**Kick-off: starter clutch with cushioned primary sprocket**

Our four-cylinder motorcycle engine needs one unit for its secondary shaft. It must let the electric starter crank the engine and release by itself when the engine fires. It must also take engine power from the primary chain and pass it to the shaft with some cushioning, because chain pulses are wearing the gearbox. We need 20,000 a year, spares included. This is a mid-price motorcycle: cost matters, but a starter clutch that slips means opening the engine.

**It must fit**
- Shaft: hardened, 25 mm diameter, then an external spline to DIN 5480, 23 × 1 × 30 × 22. Shaft lengths and spacers will follow your layout.
- Starter idler: module 2, 20° spur teeth. The ratio calls for 58 teeth on our side.
- Primary chain: 9.525 mm inverted-tooth, ASME B29.2, 27 teeth, at least 18 mm of full tooth width.

**It must do**
- Crank anticlockwise, seen from the sprocket end, with 40 N m at the starter gear and peaks of 100 N m.
- Run free for as long as the engine runs, with the starter gear at rest.
- Carry 75 N m of engine torque from the chain.
- Give at least 3° between sprocket and shaft at 75 N m, in either direction, without metal striking metal and without rattle at no load.
- Live in engine oil at up to 130 °C. Oil reaches the unit through the shaft.
- Let a mechanic withdraw the starter gear without loose parts falling into the engine.

**Limits**
- Length along the shaft: 90 mm.
- Mass: 2.3 kg.

Processes and suppliers are open.

# The design

## Two torque paths through one unit

Cranking torque enters at the starter gear and leaves by the chain. Engine torque enters by the chain and leaves by the spline. The cushion lies in both paths, so it sees 75 N m from the engine and short peaks of 100 N m from the starter. The freewheel and its joint see only the starter's torque.

I put the starter gear at the bottom, the freewheel above it, and the sprocket on top. A central coupling carries the freewheel's outer race, the cushion and the spline.

## Choices that set the layout

| Choice | Alternative | Why it loses |
|---|---|---|
| 18 sprags between round tracks | Six 8.33 mm rollers on ramps, same inner track and length | At a wedge tangent of 0.055 each roller carries 100 / (0.021 × 6 × 0.055) = 14.4 kN, about 3,800 MPa on the track. The sprags give about 2,350 MPa. |
| Cushion inside the sprocket | Cushion beside the sprocket | The 23 mm sprocket could replace only the cup's 7 mm top: 78.5 + 16 = 94.5 mm, over the 90 mm limit. |
| Rubber blocks | Coil springs | Three 9 mm springs could be stacked in each of eight rooms, but that is 24 springs with seats, and they damp little. |
| Outer race screwed to the coupling | One forging for both | The sprags could not pass an integral ledge from below, so a separate retainer would be needed, and the track would be ground in a blind bore. |

## A wedge meant to hold in oil

The inner track is the gear's 42 mm boss and the outer track is 58.66 mm, which leaves 8.33 mm between them. Each sprag has two 4.3 mm arcs about centres 0.39 mm apart, so it grows taller as it rocks upright.

It holds only while the tangent of its strut angle stays below the friction. I take 0.06 as the least in oil. The strut stands at 2.3° at rest (tangent 0.040) and at most 3.2° at the end of the arcs (0.055).

At 100 N m I estimate that tracks and sprags give 0.07 mm, which puts the strut at 2.7°. Each sprag then presses with 100 / (0.021 × 18 × 0.047) = 5.6 kN. On 10.5 mm of length this is about 2,350 MPa, and 2,600 MPa where a foot stands over an oil hole. Hardened steel in line contact takes about 4,000 MPa statically. The arcs can rise 0.24 mm, over three times the estimated give, which leaves a reserve against rolling over in a kick-back.

A garter spring keeps every sprag touching both tracks. A floating cage spaces them. Its windows are 4.9 mm wide: a sprag's 4.7 mm foot enters, but its 5.8 mm head cannot follow, so no sprag drops when the gear is withdrawn.

Nothing else may stay loose on the shaft: with the gear off, a thrust washer or a free needle bearing could slide off its end. So the 24.3 mm boss runs straight on the coupling's hard seat, without a washer. Two snap rings hold the needle bearing in the gear's bore, with at least 0.3 mm of end play.

## Holding the outer race

The sprags try to burst the race. The hoop pull is 18 × 5.6 / 2π = 16 kN, about 180 MPa averaged over the section through a screw hole. The pockets for the screw heads thin the wall there to 4.3 mm at the grinding undercut.

A lip on the race centres it on the coupling's rim with 0.02 mm of play. Six M6 screws at 12 N m clamp with roughly 10 kN each. With friction of 0.1 on the 40 mm radius they hold 6 × 10,000 × 0.1 × 0.040 = 240 N m.

Each screw clamps only 3.5 mm of flange, so it stretches little and could lose its preload. A thicker flange would take thread from a 10 mm screw. I keep the short grip and buy the screws with a thread-lock coating rated for oil at 150 °C. That stops unscrewing, not settling, so the preload left after hot running is to be measured. If it is short, a 5.5 mm flange with 12 mm screws must follow.

## Cushioning inside the cup

Four vanes stand on the coupling and four hang from the sprocket's ceiling. One block sits in each of the eight gaps. Four blocks work in each direction.

All vanes have 5° of forging draft. Because the two sets point opposite ways, the gap between facing sides is, at any one radius, equally wide at every height, and the blocks simply lean.

The blocks act at a radius of 22.6 mm, so at 75 N m each carries 75 / (4 × 0.0226) = 830 N, or 4 MPa on its 7.6 × 27.5 mm section. At 100 N m it is 5.3 MPa. That is high for rubber, and the cup leaves little room for wider blocks. If they fail in test, the 11.5 mm still free in length must go to longer ones, softer to keep the 3°.

Each block is fitted with 2 mm of squeeze. At 5° the gap opens by 22.6 × 0.087 = 1.97 mm, so the unloaded blocks just stay in touch at their middle. I expect about 4° at 75 N m, and at about 5° the rubber fills its rooms and stiffens sharply.

## Carrying the chain pull

On a pitch radius of 41 mm the chain pulls 75 / 0.041 = 1.83 kN. The sprocket runs on a 60 mm pilot at its mouth and on the 28 mm hub at its top. The middle of the teeth lies between the two, so the pull does not tip it. The mouth takes about three quarters, under 6 MPa. A circlip leaves 0.2 to 0.3 mm of end float.

## Oil in, oil out

Oil from the shaft feeds the needles. Three 1.5 mm holes in the boss take it on to the sprags' feet, and three grooves in the boss's end oil the coupling's seat. It leaves through three drains in the coupling's flange. These are 4 mm high and open above the race's 2 mm lip.

## Materials and processes at 20,000 a year

| Piece | Material | Process | What it asks of the shape |
|---|---|---|---|
| Starter gear | 16MnCr5 | Forge, turn, drill, hob, carburise, grind | Relief at the track's foot; free path for the hob |
| Outer race | 16MnCr5 | Forge, turn, mill, carburise, grind | Undercut above the ledge |
| Coupling | 16MnCr5 | Forge with vanes, turn, broach, mill, carburise except the flange's rim, grind | Draft, round roots, through bore |
| Sprocket | 16MnCr5 | Forge with vanes, turn, hob, carburise, grind | Cup (67.5 mm) below the tooth roots (69 mm) |
| Sprag, 18 | Tool steel O1 | Metal injection moulding, harden, grind arcs | Small, even section |
| Cage | Steel DC01 | Punch strip, roll, butt-weld | One thickness; seam on a bar |
| Damper block, 8 | Nitrile rubber (NBR), hydrogenated grade, 80 Shore A | Press-mould | Round corners, room to bulge |

Bought parts are a K 25 × 30 × 20 needle bearing, its two snap rings, the garter spring, a DIN 471 28 × 1.5 circlip and six coated ISO 4762 M6 × 10 screws.

A stock module 3, 25° hob cuts the sprocket. It is set to the chain standard's size over pins, and the tips are turned afterwards. The roots come out rounder than a chain hob would leave them.

## Order of assembly

1. Load the sprags into the cage in a nest that accepts them only the right way round, and stretch the spring over them.
2. Lower this element into the race, narrow rail first.
3. Screw the race to the coupling.
4. Stand the eight blocks between the coupling's vanes, press the sprocket down over them, and fit the circlip.
5. Secure the needle bearing in the gear's bore between its two snap rings, and add the gear from below, turned in its free direction.

## Check against the brief

| Target | Verdict |
|---|---|
| Crank at 40 N m, peaks of 100 | Direction: met, the sprags wedge anticlockwise. Wedge: not shown, as its highest tangent of 0.055 is close to the assumed friction of 0.06; if cold oil gives less, the sprags' arcs must be recut. Screwed joint: met while each screw keeps 4.2 of its 10 kN. Gear teeth: 100 / 0.058 = 1.7 kN on 5 mm of width, about 410 MPa at the root; shock and flank pressure are to be worked out. Cold-oil starts, the race at its screw holes and the rubber at 5.3 MPa are to be tested. |
| Run free with the engine | Sprags slide on the oiled boss; wear to be tested |
| Carry 75 N m | Metal parts: met, with under 6 MPa on the pilot, about 18 MPa on the spline and 830 × 14 / (8.3 × 9² / 6) = 104 MPa at a coupling vane's foot, against a core yield of about 590. Rubber life at 4 MPa to be tested. |
| At least 3° of give at 75 N m | About 4° estimated; to be tested |
| No metal contact, no rattle | Metal contact: met to 5°, where more than 5 mm stays between the vanes' sides. Rattle: at no load every block is squeezed by 2 mm, but at 5° the slack ones keep touch by only 0.03 mm at their middle, which rubber set will use up; to be tested, with blocks thicker between the vanes if they rattle. |
| Oil at 130 °C | Rubber grade and thread lock chosen for it; ageing to be tested |
| Nothing falls out with the gear | Met: the sprags have 5.8 mm heads and 4.9 mm windows, the needle bearing comes out with the gear between its snap rings, and there is no thrust washer to drop. Wear of the boss's end on the coupling's seat is to be tested. |
| Shaft, idler and chain fit | Met in size: 22-tooth spline, 58 teeth of module 2, 27 chain teeth with 20 mm at full height. The stock hob's flanks are not the chain's own, so running with the chain is to be tested. |
| Length 90 mm | Met: 78.5 mm |
| Mass 2.3 kg | Met: about 2.0 kg by volume |
| Cost | Not costed; quotes are needed before release |

**Weak spots still open**
- The gear is carburised once, to 0.6 mm, so that its small teeth keep a tough core. The ground inner track is left with only about 0.5 mm of case. Whether that bears 2,600 MPa is to be worked out; if not, the boss needs a deeper case.
- The race is thin beside the screw heads, and stress peaks at the screw holes need a test. If it cracks, the screw circle must grow.
- Cranking peaks push the blocks close to filling their rooms, so the cushion is hard at that moment.

design.py (build123d, millimetres) builds the pieces and their assembly, and ends with product, the parts list, where each made piece names the folder of its shop programs. Its other words: bodies: what moves as one, the first standing still; joins: how the copies of a body hold; joints: a tree, each at 0 in the pose drawn; lifts_off: kept on by its weight, or free to be pulled out; flexible: thin and springy; stops: copies that meet at the end of a range; order: each copy with the way it comes from, and how far; show: about six seconds of the product at work; hosted: borne by the machine named in part_of; bends: pressed aside as the other moves; part_of: the larger machine; in_place: wound, tied or threaded where it sits; yearly: how many are made in a year; spec: the ratings, loads, sizes and flows of such a product.

FILE: design.py
"""Motorcycle starter clutch: a sprag freewheel under a rubber-damped primary sprocket.

The starter turns the gear anticlockwise, seen from above. Its boss wedges the sprags against the outer race, and the
torque passes through the screwed joint, the coupling's vanes and four rubber blocks to the sprocket and its chain. Once the
engine fires, the race runs ahead, the sprags rock back against their spring, and the gear stands still.
Shaft, spacers, chain and idler belong to the engine."""
from math import acos, cos, degrees, pi, radians, tan

from build123d import *


EDGE = 0.5                                          # chamfers and inside corners of turned faces
DRAFT, TIP_R, WALL_R, ROOT_R = 5, 1.5, 2.5, 2       # forged faces

# Starter gear: spur teeth for the starter's idler
GEAR_TEETH = dict(module=2, teeth=58, pressure_angle=20, shift=0, backlash=0.1)
GEAR_D, GEAR_T, GEAR_ROOT_R = 120, 5, 0.8
GEAR_BEVEL_W, GEAR_BEVEL_H, GEAR_BEVEL_R = 2, 0.8, 4
LIGHT_N, LIGHT_D, LIGHT_PCD, LIGHT_PHASE = 6, 22.5, 77, -1
BOSS_D, BOSS_H = 42, 24.3                           # the inner track
LEAD_W, LEAD_H = 2, 3.5                             # spreads the sprags as the gear goes in
NECK_D, NECK_H, NECK_R, TRACK_H = 41.4, 6.6, 0.8, 7.5   # grinding relief under the track
OIL_N, OIL_D, OIL_SINK_D = 3, 1.5, 2                # holes that lead oil from the needles to the sprags' feet
OIL_GROOVE_R, OIL_GROOVE_H = 1.5, 0.5               # as many grooves across the boss's end oil the coupling's seat

# Needle roller and cage assembly K 25 x 30 x 20 (DIN 5405) on the engine's shaft, and the snap rings that hold it in the gear
SHAFT_D, NEEDLE_OD, NEEDLE_W = 25, 30, 20
NEEDLE_N, NEEDLE_L, NEEDLE_PLAY = 20, 16, 0.02
RING_D, RING_W, RING_T, RING_GAP = 31.2, 2, 0.8, 5
RING_ROOM, RING_Z = 0.9, 1.55                       # the grooves' width, and their middle from either end of the bore

# Sprags: two cam arcs about different centres, so that they grow taller as they rock upright
SPRAG_N, SPRAG_L, SPRAG_GAP = 18, 10.5, 8.33
CAM_R, CAM_SKEW = 4.3, 0.65                         # degrees by which the head touches ahead of the foot
SPRAG_LEAN = 12                                     # keeps most of each arc for wedging, and shows a sprag's hand
SPRAG_WAIST, FLANK_R, SPRAG_R = 3.2, 4.5, 0.5
WAIST_DROP, SPRAG_PLAY = 0.6, 0.5                   # a low waist makes the head wider than the foot; end play
ROCK_BACK, ROCK_IN = 16, 39                         # until a sprag fills its window; to the end of its arcs
NOTCH_W, NOTCH_SLOPE, SPRING_ARM = 2, 25, 1.3       # the spring bears behind the foot
SPRING_D, SPRING_FREE_D, SPRING_BITE = 55, 48, 0.2
SPRING_COIL, SPRING_WIRE = 1.6, 0.3
TRACK_D = BOSS_D + 2 * SPRAG_GAP
FOOT_R, HEAD_R = BOSS_D / 2 + CAM_R, TRACK_D / 2 - CAM_R
HEAD_CENTRE = Vector(HEAD_R, 0).rotate(Axis.Z, CAM_SKEW) - Vector(FOOT_R, 0)
# The strut stands at 2.3 degrees at rest, 2.7 at 100 N m and 3.2 at the end of the arcs
OILED_FRICTION, PEAK_GIVE = 0.06, 0.07              # the least friction; by how much tracks and sprags give at 100 N m
ROCKED_IN = HEAD_CENTRE.rotate(Axis.Z, -ROCK_IN)
assert ROCKED_IN.Y * TRACK_D / (2 * HEAD_R * SPRAG_GAP) < OILED_FRICTION, "the sprags would slip"
assert ROCKED_IN.X - HEAD_CENTRE.X > 3 * PEAK_GIVE, "a kick-back would roll the sprags over"

# Cage: a welded band that floats in race and coupling; its upper rail is the wider, so that it fits only one way up
CAGE_BORE, CAGE_T, CAGE_H, CAGE_RAIL = 49.5, 1, 17, 2
WINDOW_W, WINDOW_H, WINDOW_R = 4.9, 10.9, 0.3       # passes a sprag's foot but not its head, however it is tilted
GUIDE_D, CAGE_TURN = 52, 0.9                        # the bores that guide it; degrees that a window leads a foot

# Outer race; heights from the joint face. Screws ISO 4762 M6 x 10, class 10.9, tightened to 12 N m
RACE_D, RACE_T, RACE_CHAMFER, LIP_CHAMFER = 94, 3.5, 1.5, 0.8
RACE_BODY_D, RACE_H, RACE_FILLET = 76, 13, 1
UNDERCUT_W, UNDERCUT_H = 0.4, 1.2                   # grinding relief over the ledge that keeps the sprags in
LIP_H, LIP_LEAD, LIP_PLAY = 2, 0.3, 0.02            # the lip is centred on the coupling's rim
SCREW_N, SCREW_PCD, SCREW_D, SCREW_L = 6, 80, 6, 10
SCREW_HEAD_D, SCREW_HEAD_H = 10, 6
SOCKET_AF, SOCKET_H = 5, 3.3
KNURL_N, KNURL_W, KNURL_DEPTH = 30, 0.9, 0.15
DIMPLE_D, DIMPLE_H = 3, 0.4                         # in the rolled thread's end
SCREW_HOLE_D, HEAD_SINK_D, HEAD_ROOM_D = 6.6, 7.2, 12

# Coupling; heights from the face that the race is screwed to
FLANGE_D, FLANGE_RIM_H, FLANGE_FLAT_D, FLANGE_H = 91, 5.5, 74, 8
STEP_D, STEP_H, SINK_D = 66, 11, 8
DRAIN_N, DRAIN_W, DRAIN_H, DRAIN_R, DRAIN_PHASE = 3, 30, 4, 2, 30   # oil drains
DRAIN_START_D = 57                                  # they take the oil only from the outer track
RECESS_H, THRUST_D, THRUST_H = 4.3, 40, 5.3         # room for the cage, and the hard seat for the gear's boss
CENTRING_H, RELIEF_D, RELIEF_RAMP = 17, 26, 1.5     # only the bore's lower end is centred on the shaft
PILOT_D, PILOT_PLAY, FLOOR_H = 60, 0.1, 19          # carries the sprocket's mouth
SHOULDER_D, SHOULDER_H = 33, 48                     # carries the sprocket's top
HUB_D, HUB_PLAY, HUB_H, HUB_R = 28, 0.05, 59.5, 1.5
# Involute spline DIN 5480 N 23 x 1 x 30 x 22 x 9H, for the engine's shaft; its spaces are cut 0.06 wide, as the quench closes them
SPLINE_TEETH = dict(module=1, teeth=22, pressure_angle=30, shift=-0.05, backlash=-0.06)
SPLINE_D, SPLINE_BORE, SPLINE_L = 23, 21, 18.5
# Circlip DIN 471 28 x 1.5, and its groove
GROOVE_D, GROOVE_W, CLIP_T = 26.6, 1.6, 1.5
CLIP_BACK, CLIP_END, CLIP_GAP = 3.2, 1.8, 4.5
EAR_H, EAR_W, EAR_R, EAR_HOLE = 4.2, 5, 2, 2

# Sprocket for 3/8 inch inverted-tooth chain, ASME B29.2: 84.86 -0.2 over pins of 5.953; heights from its mouth
SPROCKET_TEETH = dict(module=3, teeth=27, pressure_angle=25, shift=-0.75, backlash=0.68)
SPROCKET_D, SPROCKET_W, SPROCKET_ROOT_R = 79.5, 23, 2
TOOTH_BEVEL_W, TOOTH_BEVEL_H = 2.5, 1.5
CUP_D, CUP_H, CUP_TOP_D, CUP_CHAMFER_H, CUP_FILLET = 67.5, 40.5, 60, 4.5, 0.6
PAD_D, PAD_H = 38.5, 0.5
MOUTH_H, POCKET_D, POCKET_H = 6.5, 58, 33
SEAT_D, SEAT_H, END_FLOAT = 36, 34, 0.2

# Damper: four vanes on each member, and a rubber block in each gap
VANE_N, VANE_T, VANE_H, VANE_R, VANE_CLEAR = 4, 9, 25.5, 2, 1.2
BLOCK_H, BLOCK_R, BLOCK_EDGE_R = 27.5, 2.5, 1
BLOCK_SQUEEZE, BLOCK_CLEAR = 1, 1.9                 # into each vane, and room to bulge toward the hub
DAMPER_TRAVEL = 5                                   # until four blocks fill their rooms; 75 N m takes about 4 degrees

# The stack
JOINT_Z = BOSS_H - THRUST_H
MOUTH_Z = JOINT_Z + SHOULDER_H - SEAT_H
LEDGE_H = SPRAG_L + SPRAG_PLAY
SPRAG_Z = JOINT_Z - LEDGE_H / 2
CAGE_Z = SPRAG_Z - WINDOW_H / 2 - CAGE_RAIL
GROOVE_H = SHOULDER_H - SEAT_H + CUP_H + PAD_H + END_FLOAT
CHAMBER_H = SHOULDER_H - SEAT_H + POCKET_H - FLOOR_H
SLOPE = tan(radians(DRAFT))
HUB_FOOT_R = SHOULDER_D / 2 + (SHOULDER_H - FLOOR_H) * SLOPE
WALL_FOOT_R = POCKET_D / 2 - (POCKET_H - CHAMBER_H) * SLOPE
BLOCK_PCD = HUB_FOOT_R + WALL_FOOT_R - CHAMBER_H * SLOPE
HALF_GAP = radians(90 / VANE_N)
assert 2 * BLOCK_SQUEEZE > BLOCK_PCD / 2 * radians(DAMPER_TRAVEL), "the unloaded blocks would lie loose"
GEAR_TURN, COUPLING_TURN = -93, -7

UP = (Align.CENTER, Align.CENTER, Align.MIN)
DOWN = (Align.CENTER, Align.CENTER, Align.MAX)


def polar(r, angle):
    return Vector(r, 0).rotate(Axis.Z, angle)


def section(*corners):
    """Half section of a round piece; a corner is (diameter, height) or (diameter, height, fillet radius)."""
    with BuildSketch(Plane.XZ) as half:
        Polygon(*[(d / 2, z) for d, z, *_ in corners], align=None)
        for d, z, *radius in corners:
            if radius:
                fillet(half.vertices().sort_by_distance((d / 2, z, 0))[0], radius[0])
    return half.sketch


def rims(piece, *places):
    """The circular edges at each (diameter, height)."""
    return [e for e in piece.edges().filter_by(GeomType.CIRCLE) for d, z in places
            if abs(2 * e.radius - d) < 1e-3 and abs(e.arc_center.Z - z) < 1e-3]


def flank(r, module, teeth, pressure_angle, shift, backlash):
    """Half the angle, in degrees, that an involute tooth takes up at radius r."""
    alpha, pitch_r = radians(pressure_angle), module * teeth / 2
    thickness = module * (pi / 2 + 2 * shift * tan(alpha)) - backlash
    phi = acos(min(pitch_r * cos(alpha) / r, 1))
    return degrees(thickness / (2 * pitch_r) + tan(alpha) - alpha - tan(phi) + phi)


def spaces(count, side, root_r=0):
    """A ring of tooth spaces with a tooth on +X; side holds three points of one flank, from the inside outward."""
    with BuildSketch() as space:
        with BuildLine():
            ThreePointArc(*side)
            mirror(about=Plane.XZ)
            for end in side[::2]:
                Line(end, (end.X, -end.Y))
        make_face()
        if root_r:
            fillet(space.vertices().group_by(Axis.X)[0], root_r)
    with BuildSketch() as ring:
        with PolarLocations(0, count, 180 / count):
            add(space.sketch)
    return ring.sketch


def hobbed(form, tip_d, root_r):
    """The spaces of a hobbed wheel."""
    low, high = form["module"] * (form["teeth"] / 2 + form["shift"] - 1.25), tip_d / 2 + EDGE
    side = [polar(r, 180 / form["teeth"] - flank(r, **form)) for r in (low, low + 0.6 * (high - low), high)]
    return spaces(form["teeth"], side, root_r)


def spline_bore():
    side = [polar(d / 2, flank(d / 2, **SPLINE_TEETH)) for d in (SPLINE_BORE - EDGE, (SPLINE_BORE + SPLINE_D) / 2, SPLINE_D)]
    with BuildSketch() as bore:
        Circle(SPLINE_BORE / 2)
        add(spaces(SPLINE_TEETH["teeth"], side))
    return bore.sketch


def vanes(inner_r, outer_r):
    """A ring of forged vanes that stand on z = 0, between the X and Y axes."""
    with BuildPart() as ring:
        with BuildSketch():
            with PolarLocations((inner_r + outer_r) / 2, VANE_N, 180 / VANE_N):
                Rectangle(outer_r - inner_r, VANE_T)
        extrude(amount=VANE_H, taper=DRAFT)
        fillet(ring.edges().filter_by(Plane.XY, reverse=True), VANE_R)
        fillet(ring.edges().group_by(Axis.Z)[-1], TIP_R)
    return ring.part


def vaned_hub():
    """The coupling's forged middle: tapered hub and vanes on the pilot's floor."""
    with BuildPart() as hub:
        Cone(HUB_FOOT_R, SHOULDER_D / 2, SHOULDER_H - FLOOR_H, align=UP)
        add(vanes(HUB_FOOT_R - VANE_T, WALL_FOOT_R - VANE_CLEAR))
        fillet([e for e in hub.edges(Select.NEW) if e.center().Z > EDGE], WALL_R)
        Cylinder((PILOT_D - PILOT_PLAY) / 2, FLOOR_H - STEP_H, align=DOWN)
        fillet(hub.faces().filter_by(Plane.XY).sort_by(Axis.Z)[1].inner_wires()[0].edges(), ROOT_R)
    return Pos(Z=FLOOR_H) * hub.part


def vaned_pocket():
    """The room that is forged into the sprocket, round the vanes that hang from its ceiling."""
    ceiling_r, depth = POCKET_D / 2 - POCKET_H * SLOPE, POCKET_H + MOUTH_H
    with BuildPart() as pocket:
        Cone(ceiling_r, ceiling_r + depth * SLOPE, depth, align=UP)
        add(vanes(HUB_FOOT_R - CHAMBER_H * SLOPE + VANE_CLEAR, ceiling_r + 1.5 * VANE_T), mode=Mode.SUBTRACT)
        fillet([e for e in pocket.edges(Select.NEW) if e.center().Z > EDGE], WALL_R)
        fillet(pocket.faces().sort_by(Axis.Z)[0].edges(), ROOT_R)
    return Pos(Z=POCKET_H) * Rot(180, 0, 180 / VANE_N) * pocket.part


def notch():
    """The slot in a sprag's head; its floor rises to the rear edge, where the spring bears."""
    edge = polar((SPRING_D - SPRING_COIL) / 2 + SPRING_BITE, -degrees(2 * SPRING_ARM / SPRING_D)) - Vector(FOOT_R, 0)
    with BuildPart() as room:
        with Locations(edge):
            Box(4 * CAM_R, 4 * CAM_R, NOTCH_W, rotation=(0, 0, NOTCH_SLOPE), align=(Align.MIN, Align.CENTER, Align.CENTER))
    return room.part


def make_starter_gear():
    with BuildPart() as oil_way:
        with BuildSketch(Plane.YZ):
            with Locations((0, SPRAG_Z)):
                Circle(OIL_D / 2)
            with Locations((0, BOSS_H + OIL_GROOVE_R - OIL_GROOVE_H)):
                Circle(OIL_GROOVE_R)
        extrude(amount=BOSS_D / 2)
        with Locations(Plane.YZ.offset(BOSS_D / 2) * Pos(0, SPRAG_Z)):
            Cone(0, OIL_SINK_D / 2, OIL_SINK_D / 2, align=DOWN)
    with BuildPart() as gear:
        revolve(section((NEEDLE_OD, 0), (GEAR_D, 0), (GEAR_D, GEAR_T - GEAR_BEVEL_H),
                        (GEAR_D - 2 * GEAR_BEVEL_W, GEAR_T, GEAR_BEVEL_R), (NECK_D, GEAR_T, NECK_R), (NECK_D, NECK_H),
                        (BOSS_D, TRACK_H), (BOSS_D, BOSS_H - LEAD_H), (BOSS_D - 2 * LEAD_W, BOSS_H), (NEEDLE_OD, BOSS_H)), Axis.Z)
        chamfer(rims(gear, (NEEDLE_OD, 0), (NEEDLE_OD, BOSS_H)), EDGE)
        with Locations((0, 0, RING_Z), (0, 0, BOSS_H - RING_Z)):
            Cylinder(RING_D / 2, RING_ROOM, mode=Mode.SUBTRACT)
        with PolarLocations(LIGHT_PCD / 2, LIGHT_N, LIGHT_PHASE):
            Hole(LIGHT_D / 2)
        with PolarLocations(0, OIL_N):
            add(oil_way.part, mode=Mode.SUBTRACT)
        extrude(hobbed(GEAR_TEETH, GEAR_D, GEAR_ROOT_R), GEAR_T, dir=(0, 0, 1), mode=Mode.SUBTRACT)
    return gear.part


def make_needle_bearing():
    pitch_r, needle_r = (SHAFT_D + NEEDLE_OD) / 4, (NEEDLE_OD - SHAFT_D) / 4 - NEEDLE_PLAY
    with BuildPart() as bearing:
        Cylinder(pitch_r + needle_r / 2, NEEDLE_W)
        Hole(pitch_r - needle_r / 2)
        with PolarLocations(pitch_r, NEEDLE_N):
            Cylinder(needle_r, NEEDLE_L)
    return bearing.part


def make_snap_ring():
    """The gap lies at +X."""
    with BuildPart() as ring:
        with BuildSketch():
            Circle(RING_D / 2)
            Circle(RING_D / 2 - RING_W, mode=Mode.SUBTRACT)
            Rectangle(RING_D, RING_GAP, align=(Align.MIN, Align.CENTER), mode=Mode.SUBTRACT)
        extrude(amount=RING_T / 2, both=True)
    return ring.part


def make_outer_race():
    undercut_d, track_foot = TRACK_D + 2 * UNDERCUT_W, UNDERCUT_H - LEDGE_H
    with BuildPart() as head_room:
        Cylinder(HEAD_ROOM_D / 2, RACE_H, align=DOWN)
        fillet(rims(head_room, (HEAD_ROOM_D, 0)), EDGE)
    with BuildPart() as race:
        revolve(section((GUIDE_D, -RACE_H), (RACE_BODY_D, -RACE_H), (RACE_BODY_D, -RACE_T, RACE_FILLET), (RACE_D, -RACE_T),
                        (RACE_D, LIP_H), (FLANGE_D, LIP_H), (FLANGE_D, 0, EDGE), (TRACK_D, 0), (TRACK_D, track_foot),
                        (undercut_d, track_foot - UNDERCUT_W, EDGE), (undercut_d, -LEDGE_H, EDGE), (GUIDE_D, -LEDGE_H)), Axis.Z)
        chamfer(rims(race, (RACE_D, -RACE_T), (RACE_BODY_D, -RACE_H)), RACE_CHAMFER)
        chamfer(rims(race, (RACE_D, LIP_H)), LIP_CHAMFER)
        chamfer(rims(race, (FLANGE_D, LIP_H)), LIP_LEAD)
        chamfer(rims(race, (TRACK_D, 0), (GUIDE_D, -LEDGE_H)), EDGE)
        with Locations((0, 0, -RACE_T)), PolarLocations(SCREW_PCD / 2, SCREW_N):
            add(head_room.part, mode=Mode.SUBTRACT)
            Hole(SCREW_HOLE_D / 2)
            Cone(HEAD_SINK_D / 2, 0, HEAD_SINK_D / 2, align=UP, mode=Mode.SUBTRACT)
    return race.part


def make_sprag(stock=0):
    """The origin is the centre of the foot's arc; +X points outward, and the starter drives toward +Y. Stock lies on the arcs."""
    waist = Pos(HEAD_CENTRE / 2) * Rot(Z=SPRAG_LEAN) * Pos(X=-WAIST_DROP)
    with BuildPart() as sprag:
        with BuildSketch():
            Circle(CAM_R - SPRAG_R)
            with Locations(HEAD_CENTRE):
                Circle(CAM_R - SPRAG_R, mode=Mode.INTERSECT)
            with Locations(waist), GridLocations(0, SPRAG_WAIST + 2 * FLANK_R, 1, 2):
                Circle(FLANK_R + SPRAG_R + stock, mode=Mode.SUBTRACT)
            offset(amount=SPRAG_R + stock)
        extrude(amount=SPRAG_L / 2, both=True)
        add(notch(), mode=Mode.SUBTRACT)
    return sprag.part


def make_cage():
    with BuildPart() as window:
        with BuildSketch(Plane.YZ):
            RectangleRounded(WINDOW_W, WINDOW_H, WINDOW_R)
        extrude(amount=2 * CAGE_T, both=True)
    with BuildPart() as cage:
        Cylinder(CAGE_BORE / 2 + CAGE_T, CAGE_H, align=UP)
        Hole(CAGE_BORE / 2)
        with Locations((0, 0, CAGE_RAIL + WINDOW_H / 2)), PolarLocations(CAGE_BORE / 2, SPRAG_N):
            add(window.part, mode=Mode.SUBTRACT)
    return cage.part


def make_garter_spring():
    with BuildPart() as spring:
        Torus(SPRING_D / 2, SPRING_COIL / 2)        # the coil's envelope
    return spring.part


def make_coupling():
    rim_d, pilot_d, hub_d = FLANGE_D - LIP_PLAY, PILOT_D - PILOT_PLAY, HUB_D - HUB_PLAY
    with BuildPart() as drain:
        with BuildSketch():
            with Locations((DRAIN_START_D / 2, 0)):
                SlotOverall(2 * DRAIN_W, DRAIN_W, align=(Align.MIN, Align.CENTER))
        extrude(amount=DRAIN_H)
        fillet(drain.edges().group_by(Axis.Z)[-1], DRAIN_R)
    with BuildPart() as coupling:
        revolve(section((0, THRUST_H), (THRUST_D, THRUST_H, EDGE), (THRUST_D, RECESS_H), (GUIDE_D, RECESS_H, EDGE),
                        (GUIDE_D, 0), (rim_d, 0), (rim_d, FLANGE_RIM_H, EDGE), (FLANGE_FLAT_D, FLANGE_H),
                        (STEP_D, FLANGE_H, EDGE), (pilot_d, STEP_H), (0, STEP_H)), Axis.Z)
        add(vaned_hub())
        revolve(section((0, SHOULDER_H), (hub_d, SHOULDER_H), (hub_d, GROOVE_H), (GROOVE_D, GROOVE_H),
                        (GROOVE_D, GROOVE_H + GROOVE_W), (hub_d, GROOVE_H + GROOVE_W), (hub_d, HUB_H, HUB_R), (0, HUB_H)), Axis.Z)
        fillet(rims(coupling, (hub_d, SHOULDER_H)), EDGE)
        revolve(section((0, 0), (SHAFT_D, 0), (SHAFT_D, CENTRING_H), (RELIEF_D, CENTRING_H + RELIEF_RAMP),
                        (RELIEF_D, HUB_H - SPLINE_L, EDGE), (SPLINE_BORE, HUB_H - SPLINE_L), (SPLINE_BORE, HUB_H), (0, HUB_H)),
                Axis.Z, mode=Mode.SUBTRACT)
        chamfer(rims(coupling, (SPLINE_BORE, HUB_H), (SHAFT_D, THRUST_H), (GUIDE_D, 0), (pilot_d, FLOOR_H), (rim_d, 0)), EDGE)
        extrude(spline_bore(), HUB_H, dir=(0, 0, 1), mode=Mode.SUBTRACT)
        with Locations((0, 0, FLANGE_H)), PolarLocations(SCREW_PCD / 2, SCREW_N):
            CounterSinkHole(SCREW_D / 2, SINK_D / 2, FLANGE_H, counter_sink_angle=90)
        with PolarLocations(0, DRAIN_N, DRAIN_PHASE):
            add(drain.part, mode=Mode.SUBTRACT)
    return coupling.part

def make_sprocket():
    bevel_d, top = SPROCKET_D - 2 * TOOTH_BEVEL_W, CUP_H + PAD_H
    with BuildPart() as sprocket:
        revolve(section((PILOT_D, 0), (bevel_d, 0), (SPROCKET_D, TOOTH_BEVEL_H), (SPROCKET_D, SPROCKET_W - TOOTH_BEVEL_H),
                        (bevel_d, SPROCKET_W), (CUP_D, SPROCKET_W, CUP_FILLET), (CUP_D, CUP_H - CUP_CHAMFER_H),
                        (CUP_TOP_D, CUP_H), (PAD_D + 2 * PAD_H, CUP_H), (PAD_D, top), (HUB_D, top), (HUB_D, SEAT_H),
                        (SEAT_D, SEAT_H, EDGE), (SEAT_D, MOUTH_H), (PILOT_D, MOUTH_H, EDGE)), Axis.Z)
        chamfer(rims(sprocket, (PILOT_D, 0), (HUB_D, SEAT_H)), EDGE)
        add(vaned_pocket(), mode=Mode.SUBTRACT)
        extrude(hobbed(SPROCKET_TEETH, SPROCKET_D, SPROCKET_ROOT_R), SPROCKET_W, dir=(0, 0, 1), mode=Mode.SUBTRACT)
    return sprocket.part

def make_damper_block():
    """A wedge that is squeezed between two vanes and lies against the cup's wall; +X points outward."""
    depth, vane = WALL_FOOT_R - HUB_FOOT_R, VANE_T / 2 - CHAMBER_H / 2 * SLOPE - BLOCK_SQUEEZE
    side = [(x, (BLOCK_PCD / 2 + x) * tan(HALF_GAP) - vane / cos(HALF_GAP)) for x in (BLOCK_CLEAR - depth / 2, depth)]
    with BuildPart() as block:
        with BuildSketch() as wedge:
            Polygon(*[(x, -y) for x, y in side], *side[::-1], align=None)
            with Locations((-BLOCK_PCD / 2, 0)):
                Circle((BLOCK_PCD + depth) / 2, mode=Mode.INTERSECT)
            fillet([v for v in wedge.vertices() if abs(v.Y) > EDGE], BLOCK_R)
        extrude(amount=BLOCK_H / 2, both=True)
        fillet(block.edges().filter_by(Plane.XY), BLOCK_EDGE_R)
    return block.part


def make_circlip():
    """The ears point to +X."""
    inner_r, ears = GROOVE_D / 2, [(GROOVE_D / 2, side * (CLIP_GAP + EAR_W) / 2) for side in (1, -1)]
    with BuildPart() as clip:
        with BuildSketch():
            with Locations(((CLIP_END - CLIP_BACK) / 2, 0)):
                Circle(inner_r + (CLIP_BACK + CLIP_END) / 2)
            with Locations(*ears):
                RectangleRounded(2 * EAR_H, EAR_W, EAR_R)
                with Locations((EAR_H / 3, 0)):
                    Circle(EAR_HOLE / 2, mode=Mode.SUBTRACT)
            Circle(inner_r, mode=Mode.SUBTRACT)
            Rectangle(GROOVE_D, CLIP_GAP, align=(Align.MIN, Align.CENTER), mode=Mode.SUBTRACT)
        extrude(amount=CLIP_T)
    return clip.part


def make_screw():
    with BuildPart() as screw:
        Cylinder(SCREW_HEAD_D / 2, SCREW_HEAD_H, align=UP)
        Cylinder(SCREW_D / 2, SCREW_L, align=DOWN)
        chamfer(rims(screw, (SCREW_D, -SCREW_L)), EDGE)
        fillet(rims(screw, (SCREW_HEAD_D, SCREW_HEAD_H)), EDGE)
        with Locations((0, 0, -SCREW_L)):
            Cone(DIMPLE_D / 2, DIMPLE_D / 4, DIMPLE_H, align=UP, mode=Mode.SUBTRACT)
        with BuildSketch(Plane.XY.offset(SCREW_HEAD_H)):
            RegularPolygon(SOCKET_AF / 2, 6, major_radius=False)
        extrude(amount=-SOCKET_H, mode=Mode.SUBTRACT)
        with BuildSketch():
            with PolarLocations(SCREW_HEAD_D / 2, KNURL_N):
                Polygon((-KNURL_DEPTH, 0), (0, -KNURL_W / 2), (0, KNURL_W / 2), align=None)
        extrude(amount=SCREW_HEAD_H, mode=Mode.SUBTRACT)
    return screw.part


if __name__ == "__main__":
    joint = Pos(Z=JOINT_Z) * Rot(Z=COUPLING_TURN)
    ring, sprag, block, screw = make_snap_ring(), make_sprag(), make_damper_block(), make_screw()
    leans = [Rot(side * DRAFT / cos(HALF_GAP), -DRAFT, 0) for side in (-1, 1)] * VANE_N
    gaps = PolarLocations(BLOCK_PCD / 2, 2 * VANE_N, degrees(HALF_GAP))
    assembly = Compound(children=[
        Rot(Z=GEAR_TURN) * make_starter_gear(),  # Starter gear-1
        Pos(Z=BOSS_H / 2) * make_needle_bearing(),  # Needle bearing-1
        *[Pos(Z=z) * ring for z in (RING_Z, BOSS_H - RING_Z)],  # Snap ring
        joint * make_outer_race(),  # Outer race-1
        Pos(Z=CAGE_Z) * Rot(Z=CAGE_TURN) * make_cage(),  # Cage-1
        *[Pos(Z=SPRAG_Z) * place * sprag for place in PolarLocations(FOOT_R, SPRAG_N)],  # Sprag
        Pos(Z=SPRAG_Z) * make_garter_spring(),  # Garter spring-1
        joint * make_coupling(),  # Coupling-1
        *[joint * Pos(Z=-RACE_T) * place * Rot(X=180) * screw for place in PolarLocations(SCREW_PCD / 2, SCREW_N)],  # Screw
        *[joint * Pos(Z=FLOOR_H + CHAMBER_H / 2) * gap * lean * block for gap, lean in zip(gaps, leans)],  # Damper block
        Pos(Z=MOUTH_Z) * Rot(Z=COUPLING_TURN + 180) * make_sprocket(),  # Sprocket-1
        joint * Pos(Z=GROOVE_H) * make_circlip(),  # Circlip-1
    ])

SPRAGS = {f"Sprag-{k + 1}": 360 * k / SPRAG_N for k in range(SPRAG_N)}
ROCKS = {name: f"rock {k + 1}" for k, name in enumerate(SPRAGS)}
SCREWS = [f"Screw-{k + 1}" for k in range(SCREW_N)]
BLOCKS = [f"Damper block-{k + 1}" for k in range(2 * VANE_N)]
ON_AXIS = {"type": "hinge", "at": [0, 0, 0], "axis": [0, 0, 1]}
ABOVE, BELOW = [0, 0, 1], [0, 0, -1]
STEEL = "case-hardening steel 16MnCr5"

product = {
    "name": "Motorcycle starter clutch with damped primary sprocket",
    "yearly": 20000,
    "part_of": "motorcycle engine",
    "pieces": {
        "Starter gear": {"folder": "starter_gear", "material": STEEL, "finish": "#6e6a66 steel"},
        "Outer race": {"folder": "outer_race", "material": STEEL, "finish": "#69635a steel"},
        "Coupling": {"folder": "coupling", "material": STEEL, "finish": "#5a554b steel"},
        "Sprocket": {"folder": "sprocket", "material": STEEL, "finish": "#665f52 steel"},
        "Sprag": {"folder": "sprag", "material": "tool steel O1", "finish": "steel"},
        "Cage": {"folder": "cage", "material": "steel DC01", "finish": "steel"},
        # Hydrogenated nitrile of 80 Shore A, for hot engine oil
        "Damper block": {"folder": "damper_block", "material": "rubber NBR", "finish": "black rubber"},
        "Needle bearing": {"bought": f"needle roller and cage assembly K {SHAFT_D}x{NEEDLE_OD}x{NEEDLE_W}",
                           "material": "bearing steel 100Cr6", "finish": "steel", "grams": 24},
        "Snap ring": {"bought": f"snap ring of flat wire {RING_W}x{RING_T} for a {NEEDLE_OD} bore, groove diameter {RING_D}",
                      "material": "spring steel", "finish": "blackened steel", "grams": 1, "flexible": True},
        "Garter spring": {"bought": f"garter spring, coil {SPRING_COIL} x {SPRING_WIRE}, free diameter {SPRING_FREE_D}, pulls 3 N as fitted",
                          "material": "stainless spring steel 301", "finish": "stainless steel", "grams": 2, "flexible": True},
        "Circlip": {"bought": f"circlip DIN 471 {HUB_D}x{CLIP_T}", "material": "spring steel", "finish": "blackened steel",
                    "grams": 3, "flexible": True},
        # The grip is too short to keep its preload by stretch: the screws come coated with a removable adhesive for oil to 150 C
        "Screw": {"bought": f"ISO4762 M{SCREW_D}x{SCREW_L} with thread lock coating DIN 267-27", "finish": "zinc steel"},
    },
    "bodies": {
        "bearing": ["Needle bearing-1"],
        "gear": ["Starter gear-1", "Snap ring-1", "Snap ring-2"],
        # The blocks are squeezed between coupling and sprocket
        "coupling": ["Coupling-1", "Outer race-1", "Circlip-1", *SCREWS, *BLOCKS],
        "cage": ["Cage-1", "Garter spring-1"],
        "sprocket": ["Sprocket-1"],
        **{name.lower(): [name] for name in SPRAGS},
    },
    # The circlip is spread with pliers and springs into its groove; the snap rings are squeezed and spring out into theirs
    "joins": [["Circlip-1", "Coupling-1", "snap"], ["Snap ring-1", "Starter gear-1", "snap"], ["Snap ring-2", "Starter gear-1", "snap"]],
    "joints": [
        # The gear takes the coupling along only anticlockwise; turned back, it runs free
        {"name": "crank", "on": "bearing", "moves": "gear", **ON_AXIS, "hosted": True},
        # Endless, but only ahead of the gear: the other way the sprags wedge
        {"name": "overrun", "on": "gear", "moves": "coupling", **ON_AXIS, "hosted": True, "lifts_off": True},
        {"name": "creep", "on": "coupling", "moves": "cage", **ON_AXIS},
        # No metal stops it: the rubber stiffens until it carries the torque
        {"name": "damper", "on": "coupling", "moves": "sprocket", **ON_AXIS, "range": [-DAMPER_TRAVEL, DAMPER_TRAVEL]},
        # A sprag has no pin: it rolls on its arcs, and goes up to ROCK_IN below 0 as the tracks give
        *[{"name": ROCKS[name], "type": "hinge", "on": "cage", "moves": name.lower(), "axis": ABOVE, "range": [0, ROCK_BACK],
           "at": [*polar(HEAD_R, angle + CAM_SKEW) + Vector(0, 0, SPRAG_Z)]} for name, angle in SPRAGS.items()],
    ],
    "stops": [{"joint": ROCKS[name], "at": ROCK_BACK, "between": [name, "Cage-1"]} for name in SPRAGS],
    "bends": [*[["Garter spring-1", name] for name in SPRAGS], *[[name, "Sprocket-1"] for name in BLOCKS]],
    "order": [
        {"put": ["Coupling-1"]},
        {"group": "freewheel", "steps": [
            {"put": ["Outer race-1"]},
            {"group": "element", "steps": [
                {"put": ["Cage-1"]},
                # A nest with a leaning pocket for each sprag holds them the right way round until the spring is on
                *[{"put": [name], "path": [[*polar(2, angle + 28)], [*polar(15, angle + CAGE_TURN)]]} for name, angle in SPRAGS.items()],
                # The spring is stretched open over the sprags' heads and let go into their notches
                {"put": ["Garter spring-1"], "in_place": "opened"}]},
            {"put": ["@element"], "from": ABOVE, "travel": 20}]},
        {"put": ["@freewheel"], "from": BELOW, "travel": 20},
        {"put": SCREWS, "from": BELOW, "travel": 25},
        {"put": BLOCKS, "from": ABOVE, "travel": 45},
        {"put": ["Sprocket-1"], "from": ABOVE, "travel": 50},
        {"put": ["Circlip-1"], "from": ABOVE, "travel": 10},
        {"group": "driver", "steps": [
            {"put": ["Starter gear-1"]},
            {"put": ["Snap ring-2"], "from": ABOVE, "travel": 10},
            {"put": ["Needle bearing-1"], "from": BELOW, "travel": 25},
            {"put": ["Snap ring-1"], "from": BELOW, "travel": 10}]},
        # The gear is turned the free way as it goes in
        {"put": ["@driver"], "from": BELOW, "travel": 25},
    ],
    "show": [
        {"move": {"crank": 10, "damper": -DAMPER_TRAVEL / 2}, "seconds": 0.5},
        {"move": {"crank": 180}, "seconds": 2, "steady": True},
        {"move": {"overrun": 45, "damper": DAMPER_TRAVEL, **{rock: ROCK_BACK / 2 for rock in ROCKS.values()}}, "seconds": 0.5, "steady": True},
        {"move": {"overrun": 330, "damper": 0}, "seconds": 2.5, "steady": True},
        {"move": {"overrun": 360, **{rock: 0 for rock in ROCKS.values()}}, "seconds": 0.5},
    ],
    # Cranking torque, whose peaks reach 100 N m, and the engine's torque; four blocks share either
    "spec": {"size": [GEAR_D, GEAR_D, JOINT_Z + HUB_H], "grams": 2000,
             "loads": [{"joint": "crank", "newton_metres": 40}, {"joint": "damper", "newton_metres": 75}]},
}
